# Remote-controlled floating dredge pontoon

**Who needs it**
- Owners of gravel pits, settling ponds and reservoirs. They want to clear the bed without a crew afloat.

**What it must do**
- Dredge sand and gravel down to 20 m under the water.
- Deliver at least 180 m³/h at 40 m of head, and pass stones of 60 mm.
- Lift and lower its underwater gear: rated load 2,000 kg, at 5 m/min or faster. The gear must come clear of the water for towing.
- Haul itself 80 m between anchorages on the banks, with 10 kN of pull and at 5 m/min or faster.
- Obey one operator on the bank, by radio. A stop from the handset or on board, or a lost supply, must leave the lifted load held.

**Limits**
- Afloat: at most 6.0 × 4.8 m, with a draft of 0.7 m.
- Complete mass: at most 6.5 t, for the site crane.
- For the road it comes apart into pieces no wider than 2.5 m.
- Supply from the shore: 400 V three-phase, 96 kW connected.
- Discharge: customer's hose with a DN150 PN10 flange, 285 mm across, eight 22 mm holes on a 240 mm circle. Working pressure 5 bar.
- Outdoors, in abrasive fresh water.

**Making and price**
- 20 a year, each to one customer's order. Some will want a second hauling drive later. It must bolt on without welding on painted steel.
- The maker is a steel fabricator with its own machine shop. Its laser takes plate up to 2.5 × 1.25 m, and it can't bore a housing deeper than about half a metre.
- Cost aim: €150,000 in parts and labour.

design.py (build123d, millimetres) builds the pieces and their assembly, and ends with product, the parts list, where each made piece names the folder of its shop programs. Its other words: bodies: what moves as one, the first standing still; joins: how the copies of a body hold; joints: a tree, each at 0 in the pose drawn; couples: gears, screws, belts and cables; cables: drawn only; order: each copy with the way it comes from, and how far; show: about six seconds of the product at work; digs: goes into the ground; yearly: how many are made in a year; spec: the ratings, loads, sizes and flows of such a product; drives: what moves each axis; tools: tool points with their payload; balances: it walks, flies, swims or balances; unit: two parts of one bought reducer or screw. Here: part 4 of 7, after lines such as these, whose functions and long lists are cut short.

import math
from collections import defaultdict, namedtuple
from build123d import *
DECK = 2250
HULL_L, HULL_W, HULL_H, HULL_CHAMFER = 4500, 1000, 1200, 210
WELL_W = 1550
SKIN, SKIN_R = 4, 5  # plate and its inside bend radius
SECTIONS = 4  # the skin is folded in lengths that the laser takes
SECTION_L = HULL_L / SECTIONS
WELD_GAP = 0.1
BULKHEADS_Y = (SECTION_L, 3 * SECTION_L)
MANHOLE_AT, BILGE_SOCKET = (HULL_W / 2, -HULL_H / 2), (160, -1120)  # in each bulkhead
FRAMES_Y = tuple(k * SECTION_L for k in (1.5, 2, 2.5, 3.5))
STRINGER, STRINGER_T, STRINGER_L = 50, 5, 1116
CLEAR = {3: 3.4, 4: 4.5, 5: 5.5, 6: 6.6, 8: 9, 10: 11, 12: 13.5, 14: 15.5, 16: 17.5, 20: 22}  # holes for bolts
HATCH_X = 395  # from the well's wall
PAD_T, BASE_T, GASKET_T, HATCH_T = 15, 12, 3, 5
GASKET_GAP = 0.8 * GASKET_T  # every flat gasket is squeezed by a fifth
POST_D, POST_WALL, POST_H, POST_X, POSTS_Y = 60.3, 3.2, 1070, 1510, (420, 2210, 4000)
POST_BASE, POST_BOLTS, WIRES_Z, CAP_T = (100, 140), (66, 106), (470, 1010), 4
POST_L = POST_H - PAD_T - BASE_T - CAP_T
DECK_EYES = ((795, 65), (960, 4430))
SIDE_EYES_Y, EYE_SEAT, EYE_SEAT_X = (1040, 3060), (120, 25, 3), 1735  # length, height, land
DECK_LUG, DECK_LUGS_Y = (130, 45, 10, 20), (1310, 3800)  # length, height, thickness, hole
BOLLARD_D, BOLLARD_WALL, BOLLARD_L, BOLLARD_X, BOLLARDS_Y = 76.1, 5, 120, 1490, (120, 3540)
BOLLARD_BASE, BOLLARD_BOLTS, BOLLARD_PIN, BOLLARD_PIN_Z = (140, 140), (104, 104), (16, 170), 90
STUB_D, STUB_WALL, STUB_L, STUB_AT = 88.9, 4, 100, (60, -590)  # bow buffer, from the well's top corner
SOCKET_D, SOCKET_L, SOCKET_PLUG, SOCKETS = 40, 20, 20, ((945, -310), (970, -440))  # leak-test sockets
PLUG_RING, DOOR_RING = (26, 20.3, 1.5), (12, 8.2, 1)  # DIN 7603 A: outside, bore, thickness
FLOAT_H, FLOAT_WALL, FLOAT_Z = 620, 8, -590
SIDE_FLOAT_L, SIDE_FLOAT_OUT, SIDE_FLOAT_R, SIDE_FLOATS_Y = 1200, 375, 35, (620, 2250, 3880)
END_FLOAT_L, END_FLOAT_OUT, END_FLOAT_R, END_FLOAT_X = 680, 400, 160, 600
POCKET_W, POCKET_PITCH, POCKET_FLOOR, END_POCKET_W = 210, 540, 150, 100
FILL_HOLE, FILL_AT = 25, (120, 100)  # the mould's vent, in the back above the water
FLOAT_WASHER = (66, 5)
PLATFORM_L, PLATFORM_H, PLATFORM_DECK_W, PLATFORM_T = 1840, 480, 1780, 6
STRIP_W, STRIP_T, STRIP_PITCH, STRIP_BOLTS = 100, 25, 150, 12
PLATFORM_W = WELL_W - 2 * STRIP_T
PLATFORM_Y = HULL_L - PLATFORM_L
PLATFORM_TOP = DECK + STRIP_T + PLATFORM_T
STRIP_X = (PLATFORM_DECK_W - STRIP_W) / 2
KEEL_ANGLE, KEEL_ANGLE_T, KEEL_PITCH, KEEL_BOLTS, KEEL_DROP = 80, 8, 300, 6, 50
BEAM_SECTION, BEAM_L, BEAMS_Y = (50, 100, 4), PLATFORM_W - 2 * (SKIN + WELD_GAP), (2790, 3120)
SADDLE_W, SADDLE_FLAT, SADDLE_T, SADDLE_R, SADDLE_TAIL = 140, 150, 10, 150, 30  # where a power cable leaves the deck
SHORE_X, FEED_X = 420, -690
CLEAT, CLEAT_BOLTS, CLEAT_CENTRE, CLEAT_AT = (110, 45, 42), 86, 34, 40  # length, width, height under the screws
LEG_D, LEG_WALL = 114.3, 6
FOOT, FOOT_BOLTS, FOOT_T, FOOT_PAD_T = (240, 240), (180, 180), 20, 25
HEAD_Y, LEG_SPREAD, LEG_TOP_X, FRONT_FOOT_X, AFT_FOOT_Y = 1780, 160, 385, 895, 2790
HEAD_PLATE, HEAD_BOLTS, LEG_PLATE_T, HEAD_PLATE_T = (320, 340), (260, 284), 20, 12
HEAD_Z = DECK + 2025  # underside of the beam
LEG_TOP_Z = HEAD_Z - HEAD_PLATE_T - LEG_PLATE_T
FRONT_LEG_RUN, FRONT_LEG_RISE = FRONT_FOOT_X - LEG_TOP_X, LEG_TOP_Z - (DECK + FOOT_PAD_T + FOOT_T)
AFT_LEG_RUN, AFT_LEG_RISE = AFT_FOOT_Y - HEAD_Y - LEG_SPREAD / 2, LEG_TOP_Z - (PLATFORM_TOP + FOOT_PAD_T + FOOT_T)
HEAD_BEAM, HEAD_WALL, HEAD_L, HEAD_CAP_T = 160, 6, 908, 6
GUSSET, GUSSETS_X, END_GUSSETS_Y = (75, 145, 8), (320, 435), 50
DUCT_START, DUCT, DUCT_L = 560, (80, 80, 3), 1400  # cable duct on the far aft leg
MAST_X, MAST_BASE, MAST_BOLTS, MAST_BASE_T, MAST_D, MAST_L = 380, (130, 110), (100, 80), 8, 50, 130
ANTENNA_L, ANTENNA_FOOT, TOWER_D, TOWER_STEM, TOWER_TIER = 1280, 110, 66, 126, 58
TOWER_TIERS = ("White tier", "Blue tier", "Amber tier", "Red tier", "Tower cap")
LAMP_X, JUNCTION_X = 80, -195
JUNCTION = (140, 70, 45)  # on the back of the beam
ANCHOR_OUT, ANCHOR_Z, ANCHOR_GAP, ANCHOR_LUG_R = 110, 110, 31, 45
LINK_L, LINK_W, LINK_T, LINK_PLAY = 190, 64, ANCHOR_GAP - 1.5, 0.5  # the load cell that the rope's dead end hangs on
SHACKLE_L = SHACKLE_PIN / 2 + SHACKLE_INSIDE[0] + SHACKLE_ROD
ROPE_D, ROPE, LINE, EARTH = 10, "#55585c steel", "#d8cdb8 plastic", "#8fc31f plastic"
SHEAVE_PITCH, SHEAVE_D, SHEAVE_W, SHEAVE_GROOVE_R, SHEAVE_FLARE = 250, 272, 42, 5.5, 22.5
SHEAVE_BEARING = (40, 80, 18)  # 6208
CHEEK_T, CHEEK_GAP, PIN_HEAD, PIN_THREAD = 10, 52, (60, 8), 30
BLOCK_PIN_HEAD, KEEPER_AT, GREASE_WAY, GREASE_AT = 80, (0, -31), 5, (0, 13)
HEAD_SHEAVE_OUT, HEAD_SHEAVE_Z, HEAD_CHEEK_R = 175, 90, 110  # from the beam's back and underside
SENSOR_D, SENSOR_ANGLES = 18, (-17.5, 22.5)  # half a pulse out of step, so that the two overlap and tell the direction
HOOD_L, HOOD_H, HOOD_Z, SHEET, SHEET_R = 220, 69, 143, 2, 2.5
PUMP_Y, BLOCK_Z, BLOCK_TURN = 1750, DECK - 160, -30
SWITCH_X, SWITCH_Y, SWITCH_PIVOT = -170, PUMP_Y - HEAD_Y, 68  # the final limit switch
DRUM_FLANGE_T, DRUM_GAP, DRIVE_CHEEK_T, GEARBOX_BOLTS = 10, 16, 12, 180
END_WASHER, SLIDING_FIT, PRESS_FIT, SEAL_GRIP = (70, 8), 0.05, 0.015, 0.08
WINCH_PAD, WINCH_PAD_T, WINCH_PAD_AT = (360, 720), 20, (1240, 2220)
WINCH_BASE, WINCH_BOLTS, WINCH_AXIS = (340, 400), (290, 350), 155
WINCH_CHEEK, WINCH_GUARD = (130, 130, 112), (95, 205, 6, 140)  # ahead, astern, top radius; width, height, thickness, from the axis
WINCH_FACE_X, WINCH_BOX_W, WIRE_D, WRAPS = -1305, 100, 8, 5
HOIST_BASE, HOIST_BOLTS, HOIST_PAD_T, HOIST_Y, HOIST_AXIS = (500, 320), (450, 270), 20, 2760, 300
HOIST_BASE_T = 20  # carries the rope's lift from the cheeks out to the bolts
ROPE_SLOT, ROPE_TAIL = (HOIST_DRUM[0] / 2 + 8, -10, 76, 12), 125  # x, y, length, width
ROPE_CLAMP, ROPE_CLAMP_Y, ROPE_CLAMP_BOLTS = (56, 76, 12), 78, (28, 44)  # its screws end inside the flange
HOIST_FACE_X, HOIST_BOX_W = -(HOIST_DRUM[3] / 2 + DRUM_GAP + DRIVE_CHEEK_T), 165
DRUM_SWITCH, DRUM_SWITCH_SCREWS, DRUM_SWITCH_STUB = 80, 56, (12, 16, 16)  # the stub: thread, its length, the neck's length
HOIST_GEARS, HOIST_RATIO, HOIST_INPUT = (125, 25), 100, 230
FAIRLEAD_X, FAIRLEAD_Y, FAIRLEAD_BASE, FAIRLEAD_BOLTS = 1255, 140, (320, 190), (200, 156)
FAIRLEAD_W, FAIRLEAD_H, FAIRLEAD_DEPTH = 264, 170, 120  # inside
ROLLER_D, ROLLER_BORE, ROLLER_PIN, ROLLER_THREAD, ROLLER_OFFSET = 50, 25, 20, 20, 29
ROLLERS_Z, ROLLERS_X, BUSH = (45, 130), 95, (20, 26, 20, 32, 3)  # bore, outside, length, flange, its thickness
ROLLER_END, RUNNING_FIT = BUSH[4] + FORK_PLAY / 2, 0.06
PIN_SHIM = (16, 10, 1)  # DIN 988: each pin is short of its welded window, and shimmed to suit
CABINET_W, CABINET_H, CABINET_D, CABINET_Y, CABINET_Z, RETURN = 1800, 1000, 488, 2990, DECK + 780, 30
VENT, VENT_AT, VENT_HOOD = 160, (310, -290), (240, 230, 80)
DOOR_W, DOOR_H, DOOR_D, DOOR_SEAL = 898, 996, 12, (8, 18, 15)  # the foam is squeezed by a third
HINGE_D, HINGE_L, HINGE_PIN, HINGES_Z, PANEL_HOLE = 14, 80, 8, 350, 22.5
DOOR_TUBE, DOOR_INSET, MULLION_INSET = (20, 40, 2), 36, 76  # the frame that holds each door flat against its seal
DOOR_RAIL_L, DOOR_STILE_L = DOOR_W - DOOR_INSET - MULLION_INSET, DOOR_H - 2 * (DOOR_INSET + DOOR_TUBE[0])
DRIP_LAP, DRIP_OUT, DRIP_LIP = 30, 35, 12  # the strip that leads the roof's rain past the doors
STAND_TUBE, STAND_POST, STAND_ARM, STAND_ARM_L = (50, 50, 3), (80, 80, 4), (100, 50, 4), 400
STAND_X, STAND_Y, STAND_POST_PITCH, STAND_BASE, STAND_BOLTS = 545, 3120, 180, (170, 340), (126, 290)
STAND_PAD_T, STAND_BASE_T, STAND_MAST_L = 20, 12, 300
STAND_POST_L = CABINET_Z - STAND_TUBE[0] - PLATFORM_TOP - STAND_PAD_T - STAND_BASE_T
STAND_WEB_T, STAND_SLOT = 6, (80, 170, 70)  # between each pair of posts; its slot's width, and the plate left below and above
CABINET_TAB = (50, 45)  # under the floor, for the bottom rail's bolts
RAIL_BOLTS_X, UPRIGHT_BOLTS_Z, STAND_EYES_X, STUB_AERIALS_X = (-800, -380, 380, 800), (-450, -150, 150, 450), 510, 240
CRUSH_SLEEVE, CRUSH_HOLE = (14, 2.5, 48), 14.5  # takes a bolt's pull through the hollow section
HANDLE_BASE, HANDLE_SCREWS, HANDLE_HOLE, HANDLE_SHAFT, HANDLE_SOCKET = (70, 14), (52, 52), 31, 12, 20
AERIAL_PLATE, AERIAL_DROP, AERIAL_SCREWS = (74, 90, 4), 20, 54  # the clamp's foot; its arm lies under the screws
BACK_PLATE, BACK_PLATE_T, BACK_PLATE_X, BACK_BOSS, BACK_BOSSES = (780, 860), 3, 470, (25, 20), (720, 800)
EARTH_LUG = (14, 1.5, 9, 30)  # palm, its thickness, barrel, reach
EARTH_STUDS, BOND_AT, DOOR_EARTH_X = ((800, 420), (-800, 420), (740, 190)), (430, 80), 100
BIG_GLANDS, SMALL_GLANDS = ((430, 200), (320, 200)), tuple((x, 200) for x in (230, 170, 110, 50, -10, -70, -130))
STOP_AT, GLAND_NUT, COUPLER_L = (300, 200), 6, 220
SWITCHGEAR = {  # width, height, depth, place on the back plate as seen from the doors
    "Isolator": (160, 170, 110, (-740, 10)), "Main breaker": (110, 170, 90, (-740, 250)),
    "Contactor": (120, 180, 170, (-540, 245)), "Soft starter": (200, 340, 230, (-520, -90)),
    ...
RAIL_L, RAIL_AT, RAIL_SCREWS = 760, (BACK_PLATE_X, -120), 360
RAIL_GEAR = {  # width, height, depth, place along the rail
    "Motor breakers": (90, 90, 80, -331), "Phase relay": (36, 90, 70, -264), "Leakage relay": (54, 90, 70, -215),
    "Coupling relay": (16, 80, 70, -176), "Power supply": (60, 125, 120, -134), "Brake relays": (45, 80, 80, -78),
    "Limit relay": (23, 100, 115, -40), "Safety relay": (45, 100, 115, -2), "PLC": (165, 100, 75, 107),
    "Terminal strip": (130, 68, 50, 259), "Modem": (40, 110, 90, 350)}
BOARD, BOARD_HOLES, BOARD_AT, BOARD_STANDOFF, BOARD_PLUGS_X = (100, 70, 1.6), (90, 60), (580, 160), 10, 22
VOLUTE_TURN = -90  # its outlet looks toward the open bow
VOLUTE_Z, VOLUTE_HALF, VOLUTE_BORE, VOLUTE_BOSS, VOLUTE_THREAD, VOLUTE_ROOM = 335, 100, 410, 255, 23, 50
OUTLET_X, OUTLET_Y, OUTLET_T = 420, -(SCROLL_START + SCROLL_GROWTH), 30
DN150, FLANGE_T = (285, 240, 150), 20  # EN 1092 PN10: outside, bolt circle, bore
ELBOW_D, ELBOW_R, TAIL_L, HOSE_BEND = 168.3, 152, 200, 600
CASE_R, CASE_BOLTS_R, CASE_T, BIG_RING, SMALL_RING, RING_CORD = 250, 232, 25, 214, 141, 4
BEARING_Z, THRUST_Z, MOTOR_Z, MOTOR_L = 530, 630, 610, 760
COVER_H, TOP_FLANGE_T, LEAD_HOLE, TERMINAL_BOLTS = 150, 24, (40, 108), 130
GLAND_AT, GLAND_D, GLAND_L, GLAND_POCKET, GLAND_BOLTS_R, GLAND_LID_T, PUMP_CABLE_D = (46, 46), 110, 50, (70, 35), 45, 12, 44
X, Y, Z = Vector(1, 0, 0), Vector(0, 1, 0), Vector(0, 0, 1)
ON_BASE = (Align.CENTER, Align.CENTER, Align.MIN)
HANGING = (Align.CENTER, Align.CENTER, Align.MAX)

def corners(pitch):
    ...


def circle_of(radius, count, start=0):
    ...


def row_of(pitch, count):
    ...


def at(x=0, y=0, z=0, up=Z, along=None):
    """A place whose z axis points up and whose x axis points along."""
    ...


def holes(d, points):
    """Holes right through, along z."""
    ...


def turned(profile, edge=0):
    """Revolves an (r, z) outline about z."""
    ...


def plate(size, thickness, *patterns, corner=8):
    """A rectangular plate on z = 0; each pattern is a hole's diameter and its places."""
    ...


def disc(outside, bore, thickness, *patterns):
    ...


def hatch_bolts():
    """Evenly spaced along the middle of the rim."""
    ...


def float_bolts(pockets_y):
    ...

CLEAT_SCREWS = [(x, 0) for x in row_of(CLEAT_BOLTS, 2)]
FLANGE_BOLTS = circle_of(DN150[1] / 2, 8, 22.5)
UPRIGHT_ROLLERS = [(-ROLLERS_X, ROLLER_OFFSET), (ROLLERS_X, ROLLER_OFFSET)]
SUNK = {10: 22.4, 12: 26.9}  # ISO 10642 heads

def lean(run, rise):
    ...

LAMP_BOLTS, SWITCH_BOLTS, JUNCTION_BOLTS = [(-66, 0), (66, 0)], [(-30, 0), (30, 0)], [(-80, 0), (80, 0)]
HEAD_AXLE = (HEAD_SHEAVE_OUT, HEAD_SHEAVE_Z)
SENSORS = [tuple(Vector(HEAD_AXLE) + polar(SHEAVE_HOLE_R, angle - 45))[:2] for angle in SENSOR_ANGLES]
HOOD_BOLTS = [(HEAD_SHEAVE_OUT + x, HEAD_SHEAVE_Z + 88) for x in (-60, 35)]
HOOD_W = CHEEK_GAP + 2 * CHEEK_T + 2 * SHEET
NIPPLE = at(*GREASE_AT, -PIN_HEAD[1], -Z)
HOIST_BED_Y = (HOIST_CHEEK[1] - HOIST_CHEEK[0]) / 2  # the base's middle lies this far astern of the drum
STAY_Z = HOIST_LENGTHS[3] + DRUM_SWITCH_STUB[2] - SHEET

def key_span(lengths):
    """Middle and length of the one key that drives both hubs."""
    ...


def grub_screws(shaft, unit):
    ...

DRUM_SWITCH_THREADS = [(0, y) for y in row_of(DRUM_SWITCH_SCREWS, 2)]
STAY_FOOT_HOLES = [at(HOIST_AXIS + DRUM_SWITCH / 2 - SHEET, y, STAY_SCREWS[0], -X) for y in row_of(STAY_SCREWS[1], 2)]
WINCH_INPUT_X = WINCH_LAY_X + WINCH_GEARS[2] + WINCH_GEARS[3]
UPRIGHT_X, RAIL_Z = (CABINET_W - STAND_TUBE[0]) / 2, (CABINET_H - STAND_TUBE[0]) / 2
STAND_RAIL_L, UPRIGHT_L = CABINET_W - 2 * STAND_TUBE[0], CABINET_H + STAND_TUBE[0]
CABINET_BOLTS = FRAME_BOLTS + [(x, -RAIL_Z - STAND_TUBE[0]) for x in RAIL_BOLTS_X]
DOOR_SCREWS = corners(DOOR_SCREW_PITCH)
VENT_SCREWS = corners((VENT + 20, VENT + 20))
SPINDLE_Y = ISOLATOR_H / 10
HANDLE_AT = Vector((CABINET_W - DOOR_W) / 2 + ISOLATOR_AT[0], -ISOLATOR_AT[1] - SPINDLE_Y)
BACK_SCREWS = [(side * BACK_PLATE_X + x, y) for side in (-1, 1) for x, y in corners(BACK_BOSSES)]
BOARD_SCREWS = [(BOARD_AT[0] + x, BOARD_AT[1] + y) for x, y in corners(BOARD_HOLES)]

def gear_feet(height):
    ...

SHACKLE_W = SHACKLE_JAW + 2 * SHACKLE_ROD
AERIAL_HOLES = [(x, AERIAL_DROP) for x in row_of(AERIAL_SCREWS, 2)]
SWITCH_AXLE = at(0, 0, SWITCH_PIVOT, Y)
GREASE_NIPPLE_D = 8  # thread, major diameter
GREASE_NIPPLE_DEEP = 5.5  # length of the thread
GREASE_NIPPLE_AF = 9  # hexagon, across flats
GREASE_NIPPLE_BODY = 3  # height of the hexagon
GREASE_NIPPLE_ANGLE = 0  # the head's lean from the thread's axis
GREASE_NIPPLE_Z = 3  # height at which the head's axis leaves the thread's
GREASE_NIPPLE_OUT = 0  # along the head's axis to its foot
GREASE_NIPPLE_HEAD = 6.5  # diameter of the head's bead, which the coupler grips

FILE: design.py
def make_grease_nipple_nipple():
    lean = math.radians(GREASE_NIPPLE_ANGLE)
    along = (math.sin(lean), 0, math.cos(lean))
    with BuildPart() as nipple:
        Cylinder(GREASE_NIPPLE_D / 2, GREASE_NIPPLE_DEEP, align=(Align.CENTER, Align.CENTER, Align.MAX))
        chamfer(nipple.edges().group_by(Axis.Z)[0], 0.6)
        with BuildSketch():
            RegularPolygon(GREASE_NIPPLE_AF / 2, 6, major_radius=False, rotation=30)  # a flat faces +x
        extrude(amount=GREASE_NIPPLE_BODY)
        with BuildSketch(Plane(origin=(0, 0, GREASE_NIPPLE_Z), x_dir=(along[2], 0, -along[0]), z_dir=(0, -1, 0))):  # half the head
            f = GREASE_NIPPLE_OUT
            Polygon((0, 0), (3, 0), (3, f), (2.45, f + 1.4), (2.45, f + 2.8), (GREASE_NIPPLE_HEAD / 2, f + 3.8), (GREASE_NIPPLE_HEAD / 2, f + 4.9), (1.6, f + 7.5), (0, f + 7.5), align=None)
        revolve(axis=Axis((0, 0, GREASE_NIPPLE_Z), along))
        with Locations(Plane(origin=(0, 0, GREASE_NIPPLE_Z), x_dir=(along[2], 0, -along[0]), z_dir=along).offset(GREASE_NIPPLE_OUT + 7.5)):
            Cylinder(1, 1, mode=Mode.SUBTRACT)
            with Locations((0, 0, -0.9)):
                Sphere(0.9)  # the ball that closes it
        with Locations((0, 0, -GREASE_NIPPLE_DEEP)):
            Cylinder(1.25, GREASE_NIPPLE_DEEP + GREASE_NIPPLE_Z, align=(Align.CENTER, Align.CENTER, Align.MIN), mode=Mode.SUBTRACT)
    return nipple.part


def make_junction_box():
    with BuildPart() as box:
        add(plate((JUNCTION[0] + 40, 30), 5, (CLEAR[8], JUNCTION_BOLTS), corner=6))
        add(plate(JUNCTION[:2], JUNCTION[2], corner=6))
    return box.part


def make_winch_coupler():
    """CEE plug and connector, pushed together."""
    end = COUPLER_L / 2
    return turned([(0, -end), (16, -end), (28, 30 - end), (30, -10), (36, -10), (36, 25), (30, 25), (28, end - 30), (16, end), (0, end)])


def make_depth_sensor():
    return turned([(0, -CHEEK_T - 2), (SENSOR_D / 2, -CHEEK_T - 2), (SENSOR_D / 2, 40), (6, 42), (6, 52), (0, 52)])


HEX = {6: (10, 4, 5.2), 8: (13, 5.3, 6.8), 10: (16, 6.4, 8.4), 12: (18, 7.5, 10.8), 14: (21, 8.8, 12.8), 16: (24, 10, 14.8), 20: (30, 12.5, 18)}  # flats, head, nut
SOCKET = {3: (5.5, 2.5), 4: (7, 3), 5: (8.5, 4), 6: (10, 5), 8: (13, 6), 10: (16, 8), 12: (18, 10), 16: (24, 14), 20: (30, 10)}  # head, key


def hexagon(flats, height):
    with BuildSketch() as outline:
        RegularPolygon(flats / 2, 6, major_radius=False)
    return Solid.extrude(outline.face(), Z * height)


def make_bolt(d, length):
    with BuildPart() as bolt:
        add(hexagon(*HEX[d][:2]))
        Cylinder(d / 2, length, align=HANGING)
    return bolt.part


def make_screw(d, length):
    head, key = SOCKET[d]
    with BuildPart() as screw:
        Cylinder(head / 2, d, align=ON_BASE)
        Cylinder(d / 2, length, align=HANGING)
        with Locations((0, 0, d / 2)):
            add(hexagon(key, d), mode=Mode.SUBTRACT)
    return screw.part


def make_sunk_screw(d, length):
    with BuildPart() as screw:
        Cone(d / 2, SUNK[d] / 2, (SUNK[d] - d) / 2, align=HANGING)
        Cylinder(d / 2, length, align=HANGING)
        with Locations((0, 0, -4)):
            add(hexagon(0.6 * d, d), mode=Mode.SUBTRACT)
    return screw.part


def make_set_screw(d, length):
    with BuildPart() as screw:
        Cylinder(d / 2, length, align=HANGING)
        with Locations((0, 0, -d / 2)):
            add(hexagon(d / 2, d), mode=Mode.SUBTRACT)
    return screw.part


def make_nut(d, flats=None, height=None):
    with BuildPart() as nut:
        add(hexagon(flats or HEX[d][0], height or HEX[d][2]))
        holes(d, [(0, 0)])
    return nut.part


def make_lock_nut(d):
    flats, _, height = HEX[d]
    with BuildPart() as nut:
        add(hexagon(flats, height))
        with Locations((0, 0, height)):
            Cone(0.47 * flats, 0.4 * flats, 0.3 * d, align=ON_BASE)
        holes(d, [(0, 0)])
    return nut.part


def make_float_washer():
    return disc(FLOAT_WASHER[0], CLEAR[16], FLOAT_WASHER[1])


# ---------------------------------------------------------------- where each copy goes, and in what order

PLACES, BODIES, JOINS, JOINTS = defaultdict(list), defaultdict(list, frame=[]), [], []


def point(place, x=0, y=0, z=0):
    return [round(v, 3) for v in (place * Pos(x, y, z)).position]


def heading(place, way=Z):
    return [round(v, 6) for v in (place * Pos(way)).position - place.position]


def join(how, *pairs):
    JOINS.extend([a, b, how] for a, b in pairs)


def hinge(name, on, place, **more):
    JOINTS.append({"name": name, "type": "hinge", "on": on, "moves": name, "at": point(place), "axis": heading(place), **more})


def dangle(name, place):
    """A body that is captive on its cable or line."""
    JOINTS.append({"name": name, "type": "ball", "on": "frame", "moves": name, "at": point(place), "axis": heading(place), "slack": True})


class Group:
    """What is built aside as one. Places and ways are given from its origin."""

    def __init__(self, name, origin=Location(), body="frame"):
        self.name, self.origin, self.body, self.steps = f"{name} {sum(map(len, PLACES.values()))}", origin, body, []

    def copy(self, piece, place, body=None):
        PLACES[piece].append(self.origin * place)
        name = f"{piece}-{len(PLACES[piece])}"
        BODIES[body or self.body].append(name)
        return name

    def step(self, names, way, travel, then=None):
        """Seen from its place outward, a copy moves by travel along way, and then by a second move if it has one."""
        moves = {"path": [heading(self.origin, way * travel), heading(self.origin, then)]} if then else {"from": heading(self.origin, way), "travel": travel}
        self.steps.append({"put": names, **moves})

    def put(self, piece, *places, way=Z, travel=300, then=None, body=None, **joined):
        """Copies that go in together; weld="Post-1" and the like joins each of them to that copy."""
        names = [self.copy(piece, place, body) for place in places]
        self.step(names, way, travel, then)
        for how, others in joined.items():
            join(how, *[(name, other) for name in names for other in ([others] if isinstance(others, str) else others)])
        return names[0] if len(names) == 1 else names

    def unit(self, way, *parts, travel=300):
        """The parts (piece, place, body) of one bought unit."""
        names = [self.copy(*part) for part in parts]
        self.step(names, way, travel)
        return names

    def screw(self, piece, *places, body=None, travel=110, then=None):
        """Fasteners, each along its own axis."""
        ways = defaultdict(list)
        for place in places:
            ways[tuple(heading(place))].append(place)
        return [self.put(piece, *batch, way=Vector(way), travel=travel, then=then, body=body) for way, batch in ways.items()]

    def bolt(self, piece, face, points, z=0, **more):
        return self.screw(piece, *[face * Pos(x, y, z) for x, y in points], **more)

    def bolt_from_outside(self, piece, face, points, travel):
        """A ring of bolts under an overhang: each comes in from the side first."""
        for x, y in points:
            self.screw(piece, face * Pos(x, y), travel=travel, then=Vector(heading(face, Vector(x, y).normalized())) * 400)

    def form(self, piece, place, how, body=None):
        """A copy with no way in: it is wound, threaded or opened in its place."""
        name = self.copy(piece, place, body)
        self.steps.append({"put": [name], "in_place": how})
        return name

    def wind(self, piece, place, onto, how="wound", body=None):
        join("linked", (self.form(piece, place, how, body), onto))

    def take(self, group, way=Z, travel=800, then=None):
        self.steps.append({"group": group.name, "steps": group.steps})
        self.step(["@" + group.name], way, travel, then)


def upright(x, y, z, out):
    """For a plate that stands on edge: its x points out and its y up."""
    return at(x, y, z, out.cross(Z), out)


BELOW = at(up=-Z)
SIDES, HANDS = (1, -1), {1: "Left", -1: "Right"}  # the near hull, the far hull
PLATFORM_MID = PLATFORM_Y + PLATFORM_L / 2
PLATFORM_FLOOR = DECK + STRIP_T - PLATFORM_H


def hatch_place(side):
    return at(side * (WELL_W / 2 + HATCH_X), SECTION_L / 2, DECK) if side else at(0, HULL_L - PLATFORM_L / 4, PLATFORM_TOP, along=Y)


def float_places(side):
    """(piece, place, pockets) of one hull's floats."""
    x, z = side * (WELL_W / 2 + END_FLOAT_X), DECK + FLOAT_Z
    return ([("Side float", at(side * (WELL_W / 2 + HULL_W), y, z, along=side * X), row_of(POCKET_PITCH, 2)) for y in SIDE_FLOATS_Y]
            + [("End float", at(x, 0, z, along=-Y), [0]), ("End float", at(x, HULL_L, z, along=Y), [0])])


def fairlead_places(side):
    return [at(side * FAIRLEAD_X, FAIRLEAD_Y, DECK), at(side * FAIRLEAD_X, HULL_L - FAIRLEAD_Y, DECK, along=-X)]


def shut_hatch(g, place, **way_in):
    for piece, z in (("Hatch gasket", PAD_T), ("Hatch cover", PAD_T + GASKET_GAP)):
        g.screw(piece, place * Pos(0, 0, z), **way_in)
    g.bolt("Hatch bolt", place, hatch_bolts(), PAD_T + GASKET_GAP + HATCH_T, **way_in)


def plug_sockets(g, *sockets, **way_in):
    for piece, z in (("Plug ring", SOCKET_L), ("Plug M20", SOCKET_L + PLUG_RING[2])):
        g.screw(piece, *[socket * Pos(0, 0, z) for socket in sockets], **way_in)


def hull(side):
    g, wall, out = Group("hull"), side * WELL_W / 2, side * X
    sections = [at(wall, (k + 0.5) * SECTION_L, DECK, along=out) for k in range(SECTIONS)]

    def across(y):
        return upright(wall, y, DECK, out) * Pos(0, 0, -SKIN / 2)

    def under(plates, *ys):
        return sorted({plates[min(int(y // SECTION_L), SECTIONS - 1)] for y in ys})

    bottoms = []
    for place in sections:
        bottoms.append(g.put("Hull bottom", place, weld=bottoms[-1:]))
        g.put("Stringer", place * at(HULL_W / 2 - STRINGER / 2, STRINGER_L / 2, SKIN - HULL_H, -Y), weld=bottoms[-1])
    frames = {y: g.put("Ring frame" if y in FRAMES_Y else "Bulkhead", across(y), weld=under(bottoms, y - 1, y + 1)) for y in FRAMES_Y + BULKHEADS_Y}
    manholes = {}
    for y in BULKHEADS_Y:
        manholes[y], socket = [at(wall + side * x, y - SKIN / 2, DECK + z, -Y) for x, z in (MANHOLE_AT, BILGE_SOCKET)]
        for piece, place in (("Hatch ring", manholes[y]), ("Test socket", socket)):
            g.put(piece, place, way=-Y, then=Z * HULL_H, weld=frames[y])
        plug_sockets(g, socket, then=Z * HULL_H)
    tops = []
    for k in reversed(range(SECTIONS)):  # from the stern, so that each top is welded to its frames through the open end
        start = k * SECTION_L
        met = [name for y, name in frames.items() if start <= y <= start + SECTION_L]
        tops.insert(0, g.put("Hull top" if k else "Hull bow top", sections[k], weld=[bottoms[k], *met, *tops[:1]]))
        if start + SECTION_L in manholes:
            shut_hatch(g, manholes[start + SECTION_L], travel=1.2 * SECTION_L, then=Z * HULL_H)
    g.put("Post knee", across(POSTS_Y[0]), way=-Y, travel=SECTION_L / 2, weld=tops[0])
    transoms, sockets = [], []
    for y, end, way in ((0, 0, -Y), (HULL_L, -1, Y)):
        transoms.append(g.put("Transom", across(y - way.Y * SKIN / 2), way=way, weld=[bottoms[end], tops[end]]))
        sockets += [at(wall + side * x, y, DECK + z, way) for x, z in SOCKETS]
        g.put("Test socket", *sockets[-2:], way=way, weld=transoms[-1])
    stub = at(wall + side * STUB_AT[0], 0, DECK + STUB_AT[1], -Y)
    pipe = g.put("Bow stub", stub, way=-Y, weld=transoms[0])
    g.put("Stub cap", stub * Pos(0, 0, STUB_L), way=-Y, weld=pipe)
    for piece, place, pockets in float_places(side):
        for y, z in float_bolts(pockets):
            boss = place * at(0, y, z, X)
            skin = under(transoms[:1] * 2 + transoms[1:] * 2 if piece == "End float" else tops if z > 0 else bottoms, boss.position.Y)
            g.put("Float boss", boss, way=Vector(heading(boss)), weld=skin)
    pads = [("Hatch ring", hatch_place(side)), ("Foot pad", at(side * FRONT_FOOT_X, HEAD_Y - LEG_SPREAD / 2, DECK)),
            ("Winch pad", at(side * WINCH_PAD_AT[0], WINCH_PAD_AT[1], DECK)), ("Deck strip", at(side * STRIP_X, PLATFORM_MID, DECK)),
            *[("Fairlead pad", place) for place in fairlead_places(side)],
            *[("Post pad", at(side * POST_X, y, DECK)) for y in POSTS_Y], *[("Bollard pad", at(side * BOLLARD_X, y, DECK)) for y in BOLLARDS_Y],
            *[("Lifting eye", at(side * x, y, DECK, along=Y)) for x, y in DECK_EYES]]
    if side < 0:
        pads += [("Deck lug", upright(side * (POST_X + POST_BASE[0] / 2 - DECK_LUG[2]), y, DECK, -Y)) for y in DECK_LUGS_Y]
    for piece, place in pads:
        g.put(piece, place, weld=under(tops, place.position.Y))
    for y in SIDE_EYES_Y:
        seat = at(side * EYE_SEAT_X, y, DECK + WELL_W / 2 + HULL_W - HULL_CHAMFER - EYE_SEAT_X, along=out)
        wedge = g.put("Eye seat", seat, weld=under(tops, y))
        g.put("Lifting eye", seat * at(z=EYE_SEAT[1] / 2 + EYE_SEAT[2], along=Y), weld=wedge)
    g.put("Side strip", at(wall, PLATFORM_MID, PLATFORM_FLOOR - KEEL_DROP, -out, Z), way=-out, weld=tops[2:])
    plug_sockets(g, *sockets)
    return g


def sealed_float(piece, place):
    """A spin-welded plug shuts the shell's only hole."""
    g = Group("float", place)
    shell = g.put(piece, at())
    g.put("Float plug", at(0, *FILL_AT, X), way=-X, weld=shell)
    return g


def keel_place(side):
    return at(side * PLATFORM_W / 2, PLATFORM_MID - side * PLATFORM_L / 2, PLATFORM_FLOOR, side * Y, -Z)


HOIST_BED = at(0, HOIST_Y + HOIST_BED_Y, PLATFORM_TOP)
FEED_SADDLE = at(FEED_X, PLATFORM_Y + SADDLE_FLAT, PLATFORM_TOP + SADDLE_T, -Z, -Y)
SHORE_SADDLE = at(SHORE_X, HULL_L - SADDLE_FLAT, PLATFORM_TOP + SADDLE_T, -Z, Y)
DECK_EARTH = at(BOND_AT[0], CABINET_Y + BOND_AT[1], PLATFORM_TOP, along=-X)


def hose_end(g, face):
    """Bolts the hose to the flange whose face this is."""
    way = Vector(heading(face))
    g.put("Flange gasket", face, way=way)
    g.put("Hose end", face * Pos(0, 0, GASKET_GAP), way=way)
    g.bolt("Bolt M20x70", face, FLANGE_BOLTS, GASKET_GAP + FLANGE_T)
    g.bolt("Lock nut M20", face * BELOW, [(x, y) for x, y in FLANGE_BOLTS if abs(y) > abs(x)], FLANGE_T, then=Vector(heading(face, -X)) * 400)
    g.bolt("Lock nut M20", face * BELOW, [(x, y) for x, y in FLANGE_BOLTS if abs(y) < abs(x)], FLANGE_T)


def cleat(g, place):
    """It takes a power cable's pull off the gland."""
    g.screw("Cable cleat", place)
    g.bolt("Screw M8x50", place, CLEAT_SCREWS, CLEAT[2])


def earth_lugs(g, *bosses):
    g.screw("Earth lug", *[boss * Pos(0, 0, BACK_BOSS[1]) for boss in bosses])
    g.screw("Screw M6x12", *[boss * Pos(0, 0, BACK_BOSS[1] + EARTH_LUG[1]) for boss in bosses])


def platform():
    """It is built upside down on its decks, so that walls and beams are welded to them in the open."""
    g = Group("platform")
    fore, aft = PLATFORM_MID - PLATFORM_L / 4, PLATFORM_MID + PLATFORM_L / 4
    fore_deck = g.put("Fore deck", at(0, fore, DECK + STRIP_T))
    aft_deck = g.put("Aft deck", at(0, aft, DECK + STRIP_T), weld=fore_deck)
    beams = g.put("Platform beam", *[at(SKIN + WELD_GAP - PLATFORM_W / 2, y, DECK + STRIP_T - BEAM_SECTION[1] / 2, X) for y in BEAMS_Y],
                  way=-Z, weld=fore_deck)
    walls = [g.put(piece, upright(0, y, PLATFORM_FLOOR, X), way=-Z, weld=decks)
             for piece, y, decks in (("Platform wall", PLATFORM_Y + SKIN, fore_deck), ("Middle wall", PLATFORM_MID + SKIN / 2, [fore_deck, aft_deck]),
                                     ("Platform wall", HULL_L, aft_deck))]
    shells = []
    for y, met in ((fore, [fore_deck, *walls[:2], *beams]), (aft, [aft_deck, *walls[1:]])):
        shells.append(g.put("Platform shell", at(0, y, PLATFORM_FLOOR), way=-Z, travel=2 * PLATFORM_H, weld=met + shells))
        drain = at(0, y, PLATFORM_FLOOR, -Z)
        g.put("Test socket", drain, way=-Z, weld=shells[-1])
        plug_sockets(g, drain)
    g.put("Hatch ring", hatch_place(0), weld=aft_deck)
    g.put("Hoist pad", HOIST_BED, weld=fore_deck)
    g.put("Foot pad", *[at(side * LEG_TOP_X, AFT_FOOT_Y, PLATFORM_TOP) for side in SIDES], weld=fore_deck)
    g.put("Stand pad", *[at(side * STAND_X, STAND_Y, PLATFORM_TOP) for side in SIDES], weld=fore_deck)
    g.put("Back boss", DECK_EARTH, weld=fore_deck)
    g.put("Keel angle", *map(keel_place, SIDES), way=-Z, weld=shells)
    for saddle, deck in ((FEED_SADDLE, fore_deck), (SHORE_SADDLE, aft_deck)):
        g.put("Cable saddle", saddle, weld=deck)
    return g


def post(place):
    g = Group("post", place)
    base = g.put("Post base", at())
    pipe = g.put("Post", at(z=BASE_T), weld=base)
    g.put("Post cap", at(z=BASE_T + POST_L), weld=pipe)
    for way in (Y, -Y):
        g.put("Small eye", *[at(0, way.Y * POST_D / 2, z - PAD_T, way, Z) for z in WIRES_Z], way=way, weld=pipe)
    return g


def bollard(place):
    g = Group("bollard", place)
    base = g.put("Bollard base", at())
    pipe = g.put("Bollard", at(z=BASE_T), weld=base)
    g.put("Bollard pin", at(0, -BOLLARD_PIN[1] / 2, BASE_T + BOLLARD_PIN_Z, Y), way=Y, weld=pipe)
    g.put("Bollard cap", at(z=BASE_T + BOLLARD_L), weld=pipe)
    return g


def roller(kind, name, place, span):
    g = Group("roller", place, name)
    barrel = g.put(f"{kind} roller", at(z=ROLLER_END))
    g.put("Roller bush", at(z=span - ROLLER_END), press=barrel)
    g.put("Roller bush", at(z=ROLLER_END, up=-Z), way=-Z, press=barrel)
    g.put(f"{kind} pin", at(), body="frame")
    g.put("Pin shim", at(z=span - PIN_SHIM[2]), body="frame")
    hinge(name, "frame", place * Pos(0, 0, span / 2))
    return g


def fairlead(end, place):
    g = Group("fairlead", place)
    base = g.put("Fairlead base", at())
    cheeks = g.put("Fairlead cheek", *[upright(x, 0, BASE_T + FAIRLEAD_H / 2, Y) for x in (-FAIRLEAD_W / 2 - BASE_T, FAIRLEAD_W / 2)], weld=base)
    g.put("Fairlead top", at(z=BASE_T + FAIRLEAD_H), weld=cheeks)
    for k, (x, y) in enumerate(UPRIGHT_ROLLERS, 1):
        g.take(roller("Upright", f"{end} upright roller {k}", place * at(x, y, BASE_T), FAIRLEAD_H), Y)
        g.screw("Sunk screw M10x25", at(x, y, 0, -Z))
        g.screw("Bolt M10x25", at(x, y, 2 * BASE_T + FAIRLEAD_H))
    for k, z in enumerate(ROLLERS_Z, 1):
        g.take(roller("Level", f"{end} level roller {k}", place * at(-FAIRLEAD_W / 2, -ROLLER_OFFSET, BASE_T + z, X), FAIRLEAD_W), -Y)
        g.screw("Bolt M10x25", *[at(side * (FAIRLEAD_W / 2 + BASE_T), -ROLLER_OFFSET, BASE_T + z, side * X) for side in SIDES])
    return g


# This build traverses on one wire, so the near hull's winch pad stays empty.
WINCH_BED = at(-WINCH_PAD_AT[0], WINCH_PAD_AT[1], DECK)
WINCH = at(WINCH_FACE_X - WINCH_BOX_W, WINCH_PAD_AT[1], DECK + WINCH_PAD_T + BASE_T + WINCH_AXIS, X, Z)
HOIST = at(HOIST_FACE_X - HOIST_BOX_W, HOIST_Y, PLATFORM_TOP + HOIST_PAD_T + HOIST_BASE_T + HOIST_AXIS, X, Z)
WINCH_INPUT = at(WINCH_INPUT_X, 0, WINCH_BOX_W, Z, -Y)
HOIST_WORM = at(sum(HOIST_GEARS), -HOIST_INPUT, HOIST_BOX_W / 2, -Y)


def drum(kind, origin, size, start):
    g, width = Group("drum", origin * Pos(0, 0, start), f"{kind.lower()} drum"), size[3]
    barrel, far_end = g.put(f"{kind} barrel", at(z=DRUM_FLANGE_T)), at(z=width, up=-Z)
    for end, way in ((at(), -Z), (far_end, Z)):
        if kind == "Winch":
            g.put("Capstan cone", end * Pos(0, 0, DRUM_FLANGE_T), way=way, weld=barrel)
        side = Group("drum end", g.origin * end, g.body)
        flange = side.put(f"{kind} flange", at())
        side.put("Drum hub" if kind == "Winch" else "Hoist hub", at(), weld=flange)
        g.take(side, way)
        join("weld", (flange, barrel))
    if kind == "Winch":
        g.wind("Winch wire", at(z=(width - WRAPS * WIRE_D) / 2), barrel)
    else:
        g.wind("Hoist rope", far_end, barrel)
        clamp = far_end * at(ROPE_SLOT[0], ROPE_CLAMP_Y, -ROPE_D, -Z)
        g.put("Rope clamp", clamp)
        g.bolt("Bolt M10x30", clamp, corners(ROPE_CLAMP_BOLTS), ROPE_CLAMP[2])
    return g


def fit_drum_switch(g):
    """Its stub screws into the end of the hoist's shaft."""
    s = Group("drum switch", g.origin * Pos(0, 0, STAY_Z))
    stay = at(DRUM_SWITCH / 2, along=-X)
    s.unit(Z, ("Drum switch", at(z=SHEET)), ("Drum switch shaft", at(z=SHEET), "hoist drum"))
    s.put("Switch stay", stay, way=-Z)
    s.bolt("Screw M5x10", BELOW, DRUM_SWITCH_THREADS)
    g.take(s)
    g.screw("Screw M6x12", *[Pos(0, 0, STAY_Z) * stay * hole for hole in STAY_FOOT_HOLES])


def drive(kind, origin, bed, size, lengths, shaft, unit, motor, *more):
    """Frame, geared brake motor, drum, shaft and bearing of the winch or the hoist."""
    g, name = Group(kind.lower(), origin), kind.lower()
    turning = f"{name} drum"
    start, end, face, _ = lengths
    box_w = start - DRUM_GAP - DRIVE_CHEEK_T
    spacer, bearing, grub, washer = (("Drum spacer", "Bearing unit", "Grub screw", "End washer") if kind == "Winch" else
                                     ("Hoist spacer", "Hoist bearing", "Hoist grub screw", "Hoist washer"))
    base = g.put(f"{kind} base", origin.inverse() * bed, way=X)
    g.put(f"{kind} cheek", *[at(z=z, along=-Y) for z in (box_w, face - DRIVE_CHEEK_T)], way=X, weld=base)
    if kind == "Winch":
        g.put("Winch guard", *[at(-WINCH_AXIS, y, box_w, Y, Z) for y in (WINCH_GUARD[3], -WINCH_GUARD[3] - WINCH_GUARD[2])], way=X, weld=base)
    g.unit(-Z, (f"{kind} gearbox", at()), (f"{kind} wheel", at(), turning), (f"{kind} rotor", motor, f"{name} rotor"), *more,
           *[(f"{kind} {part}", motor) for part in ("motor", "stator", "brake", "cowl")])
    g.bolt("Bolt M16x30", at(), circle_of(GEARBOX_BOLTS / 2, 4), box_w + DRIVE_CHEEK_T)
    g.take(drum(kind, origin, size, start), Y)
    keyed = Group("shaft", origin, turning)
    bar = keyed.put(f"{kind} shaft", at())
    keyed.put(f"{kind} key", at(shaft.d / 2 - shaft.key_depth, 0, key_span(lengths)[0]), way=X, press=bar)
    g.take(keyed)
    g.put(spacer, at(z=end), body=turning)
    g.unit(Z, (bearing, at(z=face)), (f"{bearing} ring", at(z=face), turning))
    g.screw(grub, *[at(z=face) * place for place in grub_screws(shaft, unit)], body=turning, travel=60)
    g.bolt(f"Bolt M{unit.bolt}x{unit.bolt_l}", at(), corners((unit.pitch, unit.pitch)), face + unit.flange)
    g.put(washer, at(z=-0.5, up=-Z), way=-Z, body=turning)
    g.screw("Bolt M16x35", at(z=-0.5 - END_WASHER[1], up=-Z), body=turning)
    if kind == "Hoist":
        fit_drum_switch(g)
    hinge(f"{name} rotor", "frame", origin * motor)
    return g


def leg_place(side, aft):
    if aft:
        return at(side * LEG_TOP_X, AFT_FOOT_Y, PLATFORM_TOP + FOOT_PAD_T + FOOT_T, along=-Y) * Rot(0, lean(AFT_LEG_RUN, AFT_LEG_RISE), 0)
    return at(side * FRONT_FOOT_X, HEAD_Y - LEG_SPREAD / 2, DECK + FOOT_PAD_T + FOOT_T, along=-side * X) * Rot(0, lean(FRONT_LEG_RUN, FRONT_LEG_RISE), 0)


DUCT_PLACE = leg_place(-1, True) * Pos(0, -(LEG_D + DUCT[1]) / 2, DUCT_START)


def legs(side):
    g = Group("legs")
    top = g.put("Leg plate", at(side * LEG_TOP_X, HEAD_Y, LEG_TOP_Z))
    for piece, place in (("Front leg", leg_place(side, False)), ("Aft leg", leg_place(side, True))):
        pipe = g.put(piece, place, way=-Z, weld=top)
        g.put("Foot", Pos(place.position - Z * FOOT_T), way=-Z, weld=pipe)
    if side < 0:
        g.put("Cable duct", DUCT_PLACE, way=-X, weld=pipe)
    return g


def head_sheave(g, axle):
    """It stays dry, and runs on two ball bearings."""
    name, s = "head sheave", Group("sheave", g.origin * axle * Pos(0, 0, -SHEAVE_W / 2))
    wheel = s.put("Sheave", at(), body=name)
    for z, side in ((0, -Z), (SHEAVE_W - SHEAVE_BEARING[2], Z)):
        _, outer = s.unit(side, ("Sheave bearing inner ring", at(z=z)), ("Sheave bearing outer ring", at(z=z), name))
        join("press", (outer, wheel))
        if not z:
            s.put("Middle ring", at(z=SHEAVE_BEARING[2]))
    s.put("Side ring", at(z=SHEAVE_W))
    s.put("Side ring", BELOW, way=-Z)
    g.take(s, Y)
    pin_through(g, "Sheave pin", axle)
    hinge(name, g.body, g.origin * axle)


def block_sheave(g):
    """It works under water, and runs on greased bronze bushes: 14 MPa at the hook's load."""
    s = Group("sheave", g.origin * Pos(0, 0, -SHEAVE_W / 2), "block sheave")
    wheel = s.put("Sheave", at())
    s.put("Sheave bush", at(z=SHEAVE_W), press=wheel)
    s.put("Sheave bush", BELOW, way=-Z, press=wheel)
    g.take(s, -Y)
    pin_through(g, "Block pin", at())
    cheek = at(z=-CHEEK_GAP / 2 - CHEEK_T)
    g.screw("Screw M8x16", cheek * at(*KEEPER_AT, -PIN_HEAD[1], -Z))
    g.screw("Grease nipple", cheek * NIPPLE)
    hinge(s.body, g.body, g.origin)


def pin_through(g, piece, axle):
    outside, way = CHEEK_GAP / 2 + CHEEK_T, Vector(heading(axle))
    g.put(piece, axle * Pos(0, 0, -outside), way=-way)
    g.put("End washer", axle * Pos(0, 0, outside), way=way)
    g.screw("Bolt M16x35", axle * Pos(0, 0, outside + END_WASHER[1]))


HEAD = at(0, HEAD_Y, HEAD_Z)
HEAD_BRACKET = upright(0, HEAD_BEAM / 2, 0, Y)
ANCHOR = upright(0, -HEAD_BEAM / 2 - ANCHOR_OUT, ANCHOR_Z, Y)
SHACKLE = ANCHOR * Pos(0, -LINK_L)
THIMBLE = SHACKLE * Pos(0, -SHACKLE_L - 6.5)
LIMIT_SWITCH = at(SWITCH_X, SWITCH_Y, up=-Z)
MAST_TOP = HEAD_BEAM + MAST_BASE_T + MAST_L


def head():
    g, half = Group("head", HEAD), HEAD_BEAM / 2
    beam = g.put("Head beam", at(-HEAD_L / 2, 0, half, X))
    for side in SIDES:
        cap = g.put("Head cap", at(side * HEAD_L / 2, 0, half, side * X), way=side * X, weld=beam)
        sole = g.put("Head plate", at(side * LEG_TOP_X, 0, -HEAD_PLATE_T), way=-Z, weld=beam)
        middle = Pos(0, 0, -GUSSET[2] / 2)
        g.put("Gusset", *[upright(side * x, out.Y * half, 0, out) * middle for x in GUSSETS_X for out in (Y, -Y)], weld=[beam, sole])
        g.put("Gusset", *[upright(side * (HEAD_L / 2 + HEAD_CAP_T), y, 0, side * X) * middle for y in (-END_GUSSETS_Y, END_GUSSETS_Y)], weld=[cap, sole])
    g.put("Anchor lug", *[upright(x, -half, 0, -Y) for x in (-ANCHOR_GAP / 2, ANCHOR_GAP / 2 + CHEEK_T)], way=-Y, weld=beam)
    g.put("Head cheek", HEAD_BRACKET * Pos(0, 0, CHEEK_GAP / 2), way=Y, weld=beam)
    g.put("Sensor cheek", HEAD_BRACKET * Pos(0, 0, -CHEEK_GAP / 2 - CHEEK_T), way=Y, weld=beam)
    head_sheave(g, HEAD_BRACKET * Pos(*HEAD_AXLE))
    for piece in ("Depth sensor", "Sensor nut"):
        g.screw(piece, *[HEAD_BRACKET * at(x, y, -CHEEK_GAP / 2 - CHEEK_T, -Z) for x, y in SENSORS])
    g.put("Sheave hood", at(0, half + HEAD_SHEAVE_OUT, HEAD_SHEAVE_Z + HOOD_Z, -Z))
    g.screw("Bolt M8x12", *[HEAD_BRACKET * at(x, y, side * HOOD_W / 2, side * Z) for side in SIDES for x, y in HOOD_BOLTS])
    g.put("Load cell", ANCHOR, way=-Z, body="load cell")
    g.screw("Bolt M20x80", ANCHOR * Pos(0, 0, ANCHOR_GAP / 2 + CHEEK_T))
    g.screw("Lock nut M20", ANCHOR * at(z=-ANCHOR_GAP / 2 - CHEEK_T, up=-Z))
    shackle = g.put("Shackle", SHACKLE, way=-Z, body="shackle")
    g.screw("Shackle bolt", SHACKLE * Pos(0, 0, SHACKLE_W / 2), body="shackle")
    g.screw("Shackle nut", SHACKLE * at(z=-SHACKLE_W / 2, up=-Z), body="shackle")
    g.wind("Thimble", THIMBLE, shackle, "threaded", "shackle")
    hinge("load cell", "frame", HEAD * ANCHOR, slack=True)  # both line up with the rope
    hinge("shackle", "load cell", HEAD * SHACKLE, slack=True)
    switch = g.unit(-Z, ("Limit switch", LIMIT_SWITCH), ("Limit lever", LIMIT_SWITCH, "limit lever"))
    g.bolt("Screw M8x12", LIMIT_SWITCH, SWITCH_BOLTS, 5)
    hinge("limit lever", "frame", HEAD * LIMIT_SWITCH * SWITCH_AXLE, range=[0, 30], holds_by=switch)
    g.put("Junction box", at(JUNCTION_X, half, half, Y), way=Y)
    g.bolt("Screw M8x12", at(JUNCTION_X, half, half, Y), JUNCTION_BOLTS, 5)
    g.put("Floodlight", at(LAMP_X, 0, HEAD_BEAM))
    g.bolt("Screw M8x12", at(LAMP_X, 0, HEAD_BEAM), LAMP_BOLTS, 5)
    for side in SIDES:
        mast = Group("mast", HEAD * at(side * MAST_X, 0, HEAD_BEAM))
        base = mast.put("Mast base", at())
        mast.put("Mast", at(z=MAST_BASE_T), weld=base)
        g.take(mast)
        g.bolt("Screw M8x16", at(side * MAST_X, 0, HEAD_BEAM), corners(MAST_BOLTS), MAST_BASE_T)
    g.unit(Z, ("Antenna foot", at(-MAST_X, 0, MAST_TOP)), ("Antenna", at(-MAST_X, 0, MAST_TOP + ANTENNA_FOOT)))
    g.unit(Z, ("Tower stem", at(MAST_X, 0, MAST_TOP)),
           *[(tier, at(MAST_X, 0, MAST_TOP + TOWER_STEM + k * TOWER_TIER)) for k, tier in enumerate(TOWER_TIERS)])
    return g


CABINET_MID, CABINET_FRONT = CABINET_Z + CABINET_H / 2, CABINET_Y + CABINET_D
CABINET_BACK = at(0, CABINET_Y, CABINET_MID, Y, -X)
PANEL = CABINET_BACK * Pos(0, 0, SHEET + BACK_BOSS[1] + BACK_PLATE_T)
STAND_FACE = CABINET_Y - STAND_TUBE[1]

AERIALS = [at(side * STUB_AERIALS_X, STAND_FACE, CABINET_MID + RAIL_Z - AERIAL_DROP, -Y) for side in SIDES]


def stand():
    g, y, low = Group("stand"), CABINET_Y - STAND_TUBE[1] / 2, CABINET_Z - STAND_TUBE[0] / 2
    bottom = g.put("Bottom rail", at(-STAND_RAIL_L / 2, y, low, X, Z))
    uprights = [g.put("Stand upright", at(side * UPRIGHT_X, y, CABINET_Z - STAND_TUBE[0]), way=side * X, weld=bottom) for side in SIDES]
    top = g.put("Top rail", at(-STAND_RAIL_L / 2, y, CABINET_MID + RAIL_Z, X, Z), weld=uprights)
    g.put("Stand mast", at(-UPRIGHT_X, y, CABINET_Z + CABINET_H), weld=uprights[1])
    for side, stile in zip(SIDES, uprights):
        g.put("End arm", at(side * UPRIGHT_X, CABINET_Y, low, Y), way=Y, weld=stile)
        arm = g.put("Post arm", at(side * STAND_X, CABINET_Y, low, Y), way=Y, weld=bottom)
        foot = at(side * STAND_X, STAND_Y, PLATFORM_TOP + STAND_PAD_T)
        posts = g.put("Stand post", *[foot * Pos(0, v, STAND_BASE_T) for v in row_of(STAND_POST_PITCH, 2)], way=-Z, weld=arm)
        web = g.put("Stand web", foot * upright(-STAND_WEB_T / 2, 0, STAND_BASE_T + STAND_POST_L / 2, Y), way=-Z, travel=STAND_POST_L + 50, weld=[arm, *posts])
        g.put("Stand base", foot, way=-Z, weld=[web, *posts])
    g.put("Small eye", *[at(side * STAND_EYES_X, y, CABINET_Z + CABINET_H) for side in SIDES], weld=top)
    return g


def side_place(side):
    return at(side * CABINET_W / 2, CABINET_Y, CABINET_MID, -side * X, Y)


def door_place(side):
    return at(side * (CABINET_W - DOOR_W) / 2, CABINET_FRONT + DOOR_D, CABINET_MID, -Y, -side * X)


def hinge_places(side):
    return [at(side * (CABINET_W + HINGE_D) / 2, CABINET_FRONT, CABINET_MID + z) for z in (-HINGES_Z, HINGES_Z)]


STOP = side_place(-1) * at(*STOP_AT, 0, -Z)
HANDLE = door_place(1) * at(HANDLE_AT.X, HANDLE_AT.Y, 0, -Z)
FLOOR_EARTHS = [at(x, CABINET_Y + y, CABINET_Z + SHEET, along=-math.copysign(1, x) * X) for x, y in EARTH_STUDS]
OUTER_EARTH = at(BOND_AT[0], CABINET_Y + BOND_AT[1], CABINET_Z, -Z, -X)
DOOR_EARTHS = {side: door_place(side) * Pos(DOOR_EARTH_X - DOOR_W / 2, 0, SHEET) * Rot(0, 0, 90 * side) for side in SIDES}


def cabinet():
    g = Group("cabinet")
    floor = g.put("Cabinet floor", at(0, CABINET_Y, CABINET_Z, Z, Y))
    back = g.put("Cabinet back", CABINET_BACK, weld=floor)
    g.put("Back boss", *[CABINET_BACK * Pos(x, y, SHEET) for x, y in BACK_SCREWS], way=Y, weld=back)
    g.put("Back boss", *FLOOR_EARTHS, weld=floor)
    g.put("Back boss", OUTER_EARTH, way=-Z, weld=floor)
    g.put("Cabinet tab", *[CABINET_BACK * Pos(x, -(CABINET_H + CABINET_TAB[1]) / 2) for x in RAIL_BOLTS_X], way=-Z, weld=floor)
    sides = [g.put(piece, side_place(side), weld=[floor, back]) for piece, side in zip(("Outlet side", "Inlet side"), SIDES)]
    roof = g.put("Cabinet roof", at(0, CABINET_Y, CABINET_Z + CABINET_H, -Z, Y), weld=[back, *sides])
    g.put("Drip strip", at(0, CABINET_FRONT - DRIP_LAP, CABINET_Z + CABINET_H, Z, Y), weld=roof)
    for side, wall in zip(SIDES, sides):
        g.put("Vent hood", at(side * (CABINET_W / 2 + VENT_HOOD[2]), CABINET_Y + VENT_AT[0], CABINET_MID - side * VENT_AT[1], -side * X, -side * Y),
              way=side * X, weld=wall)
        g.put(f"{HANDS[side]} hinge pin", *hinge_places(side), way=side * X, weld=wall)
    bar = g.put("Mullion", at(0, CABINET_FRONT, CABINET_MID, -Y), way=Y, weld=[floor, roof])
    g.put("Door stop", *[at(x, CABINET_FRONT, CABINET_MID + z, Y) for x, z in DOOR_SCREWS], way=Y, weld=bar)
    return g


def panel(piece, side):
    g = Group("panel", PANEL)
    g.put(piece, at(side * BACK_PLATE_X, 0, -BACK_PLATE_T))
    for name, (_, height, depth, place) in SWITCHGEAR.items():
        if side * place[0] > 0:
            shaft = [("Isolator shaft", at(place[0], place[1] + SPINDLE_Y, depth), "isolator")] if name == "Isolator" else []
            g.unit(Z, (name, at(*place)), *shaft)
            g.bolt("Screw M5x10", at(*place), gear_feet(height), 4)
    return g


def control_panel():
    g = panel("Control plate", 1)
    rail = g.put("Mounting rail", at(*RAIL_AT))
    g.bolt("Screw M5x6", at(*RAIL_AT), [(x, 0) for x in row_of(RAIL_SCREWS, 3)], 1)
    for name, (*_, x) in RAIL_GEAR.items():
        g.put(name, at(RAIL_AT[0] + x, RAIL_AT[1]), snap=rail)
    g.bolt("Standoff", at(), BOARD_SCREWS)
    g.put("Depth board", at(*BOARD_AT, BOARD_STANDOFF))
    g.bolt("Screw M3x6", at(), BOARD_SCREWS, BOARD_STANDOFF + BOARD[2])
    return g


def door(side):
    g, face = Group("door"), door_place(side) * Pos(0, 0, SHEET)
    width, depth, _ = DOOR_TUBE
    start = DOOR_INSET - DOOR_W / 2
    pan = g.put("Isolator door" if side > 0 else "Door", door_place(side))
    rails = g.put("Door rail", *[face * at(start, y, depth / 2, X) for y in row_of(DOOR_STILE_L + width, 2)], way=-Y, weld=pan)
    g.put("Door stile", *[face * at(start + DOOR_RAIL_L / 2 + x, -DOOR_STILE_L / 2, depth / 2, Y) for x in row_of(DOOR_RAIL_L - width, 2)],
          way=-Y, weld=[pan, *rails])
    g.put(f"{HANDS[side]} hinge socket", *hinge_places(side), way=side * X, weld=pan)
    g.put("Back boss", DOOR_EARTHS[side], way=-Y, weld=pan)
    g.put("Door seal", face, way=-Y, glue=pan)
    earth_lugs(g, DOOR_EARTHS[side])
    return g


def fit_cabinet(g):
    g.take(stand())
    for side in SIDES:
        g.bolt("Bolt M16x30", at(side * STAND_X, STAND_Y, PLATFORM_TOP), corners(STAND_BOLTS), STAND_PAD_T + STAND_BASE_T)
    for foot in AERIALS:
        g.put("Stub aerial", foot, way=-Y)
        g.bolt("Screw M6x12", foot, AERIAL_HOLES, AERIAL_PLATE[2])
    g.take(cabinet())
    seats = [CABINET_BACK * at(x, z, -STAND_TUBE[2], -Z) for x, z in CABINET_BOLTS]
    g.screw("Crush sleeve", *seats)
    g.screw("Bolt M8x65", *[seat * Pos(0, 0, CRUSH_SLEEVE[2]) for seat in seats])
    g.bolt("Lock nut M8", CABINET_BACK, CABINET_BOLTS, SHEET)
    earth_lugs(g, *FLOOR_EARTHS, OUTER_EARTH, DECK_EARTH)
    g.take(panel("Power plate", -1), Y)
    g.take(control_panel(), Y)
    g.bolt("Screw M6x12", PANEL, BACK_SCREWS, travel=600)
    for kind, places in (("Big", BIG_GLANDS), ("Small", SMALL_GLANDS)):
        g.screw(f"{kind} gland", *[at(x, CABINET_Y + y, CABINET_Z, -Z) for x, y in places])
        g.screw(f"{kind} gland nut", *[at(x, CABINET_Y + y, CABINET_Z + SHEET) for x, y in places])
    for piece, side in zip(("Outlet filter", "Filter fan"), SIDES):
        vent = side_place(side) * Pos(*VENT_AT, SHEET)
        g.put(piece, vent, way=-side * X)
        g.bolt("Screw M4x12", vent, VENT_SCREWS, 8)
    g.unit(-X, ("Stop button", STOP), ("Stop button head", STOP, "stop button"))
    g.screw("Stop button nut", STOP * at(z=-SHEET, up=-Z))
    for side in SIDES:
        g.take(door(side), travel=HINGE_L / 2, then=Y * 300)
        g.steps[-1]["turn"] = {"at": point(hinge_places(side)[0]), "axis": [0, 0, 1], "angle": -90 * side}  # it is hung on open
    for piece, y in (("Door ring", 0), ("Screw M8x16", DOOR_RING[2])):
        g.screw(piece, *[at(x, CABINET_FRONT + DOOR_D + y, CABINET_MID + z, Y) for x, z in DOOR_SCREWS])
    g.unit(Y, ("Isolator handle base", HANDLE), ("Isolator handle", HANDLE, "isolator"))
    g.bolt("Screw M4x20", HANDLE, corners(HANDLE_SCREWS), HANDLE_BASE[1])
    hinge("isolator", "frame", HANDLE, range=[0, 90], holds_by=["Isolator handle base-1", "Isolator handle-1"])


PUMP = at(0, PUMP_Y, 0) * Rot(0, 0, VOLUTE_TURN)
TURNED = Rot(0, 0, BLOCK_TURN - VOLUTE_TURN)  # motor, bail and block hang at this angle to the volute
BLOCK = TURNED * upright(0, 0, BLOCK_Z, Y)
SHIELD_Z = MOTOR_Z + MOTOR_L
GLAND = TURNED * at(*GLAND_AT, SHIELD_Z + CASE_T + COVER_H + GASKET_GAP)
VOLUTE_TOP, VOLUTE_BOTTOM = VOLUTE_Z + VOLUTE_HALF, VOLUTE_Z - VOLUTE_HALF
OUTLET = at(OUTLET_X, -OUTLET_Y, VOLUTE_Z, X, Z)  # the elbow turns upward
TAIL = at(ELBOW_R, 0, FLANGE_T + ELBOW_R, X)  # from the outlet flange
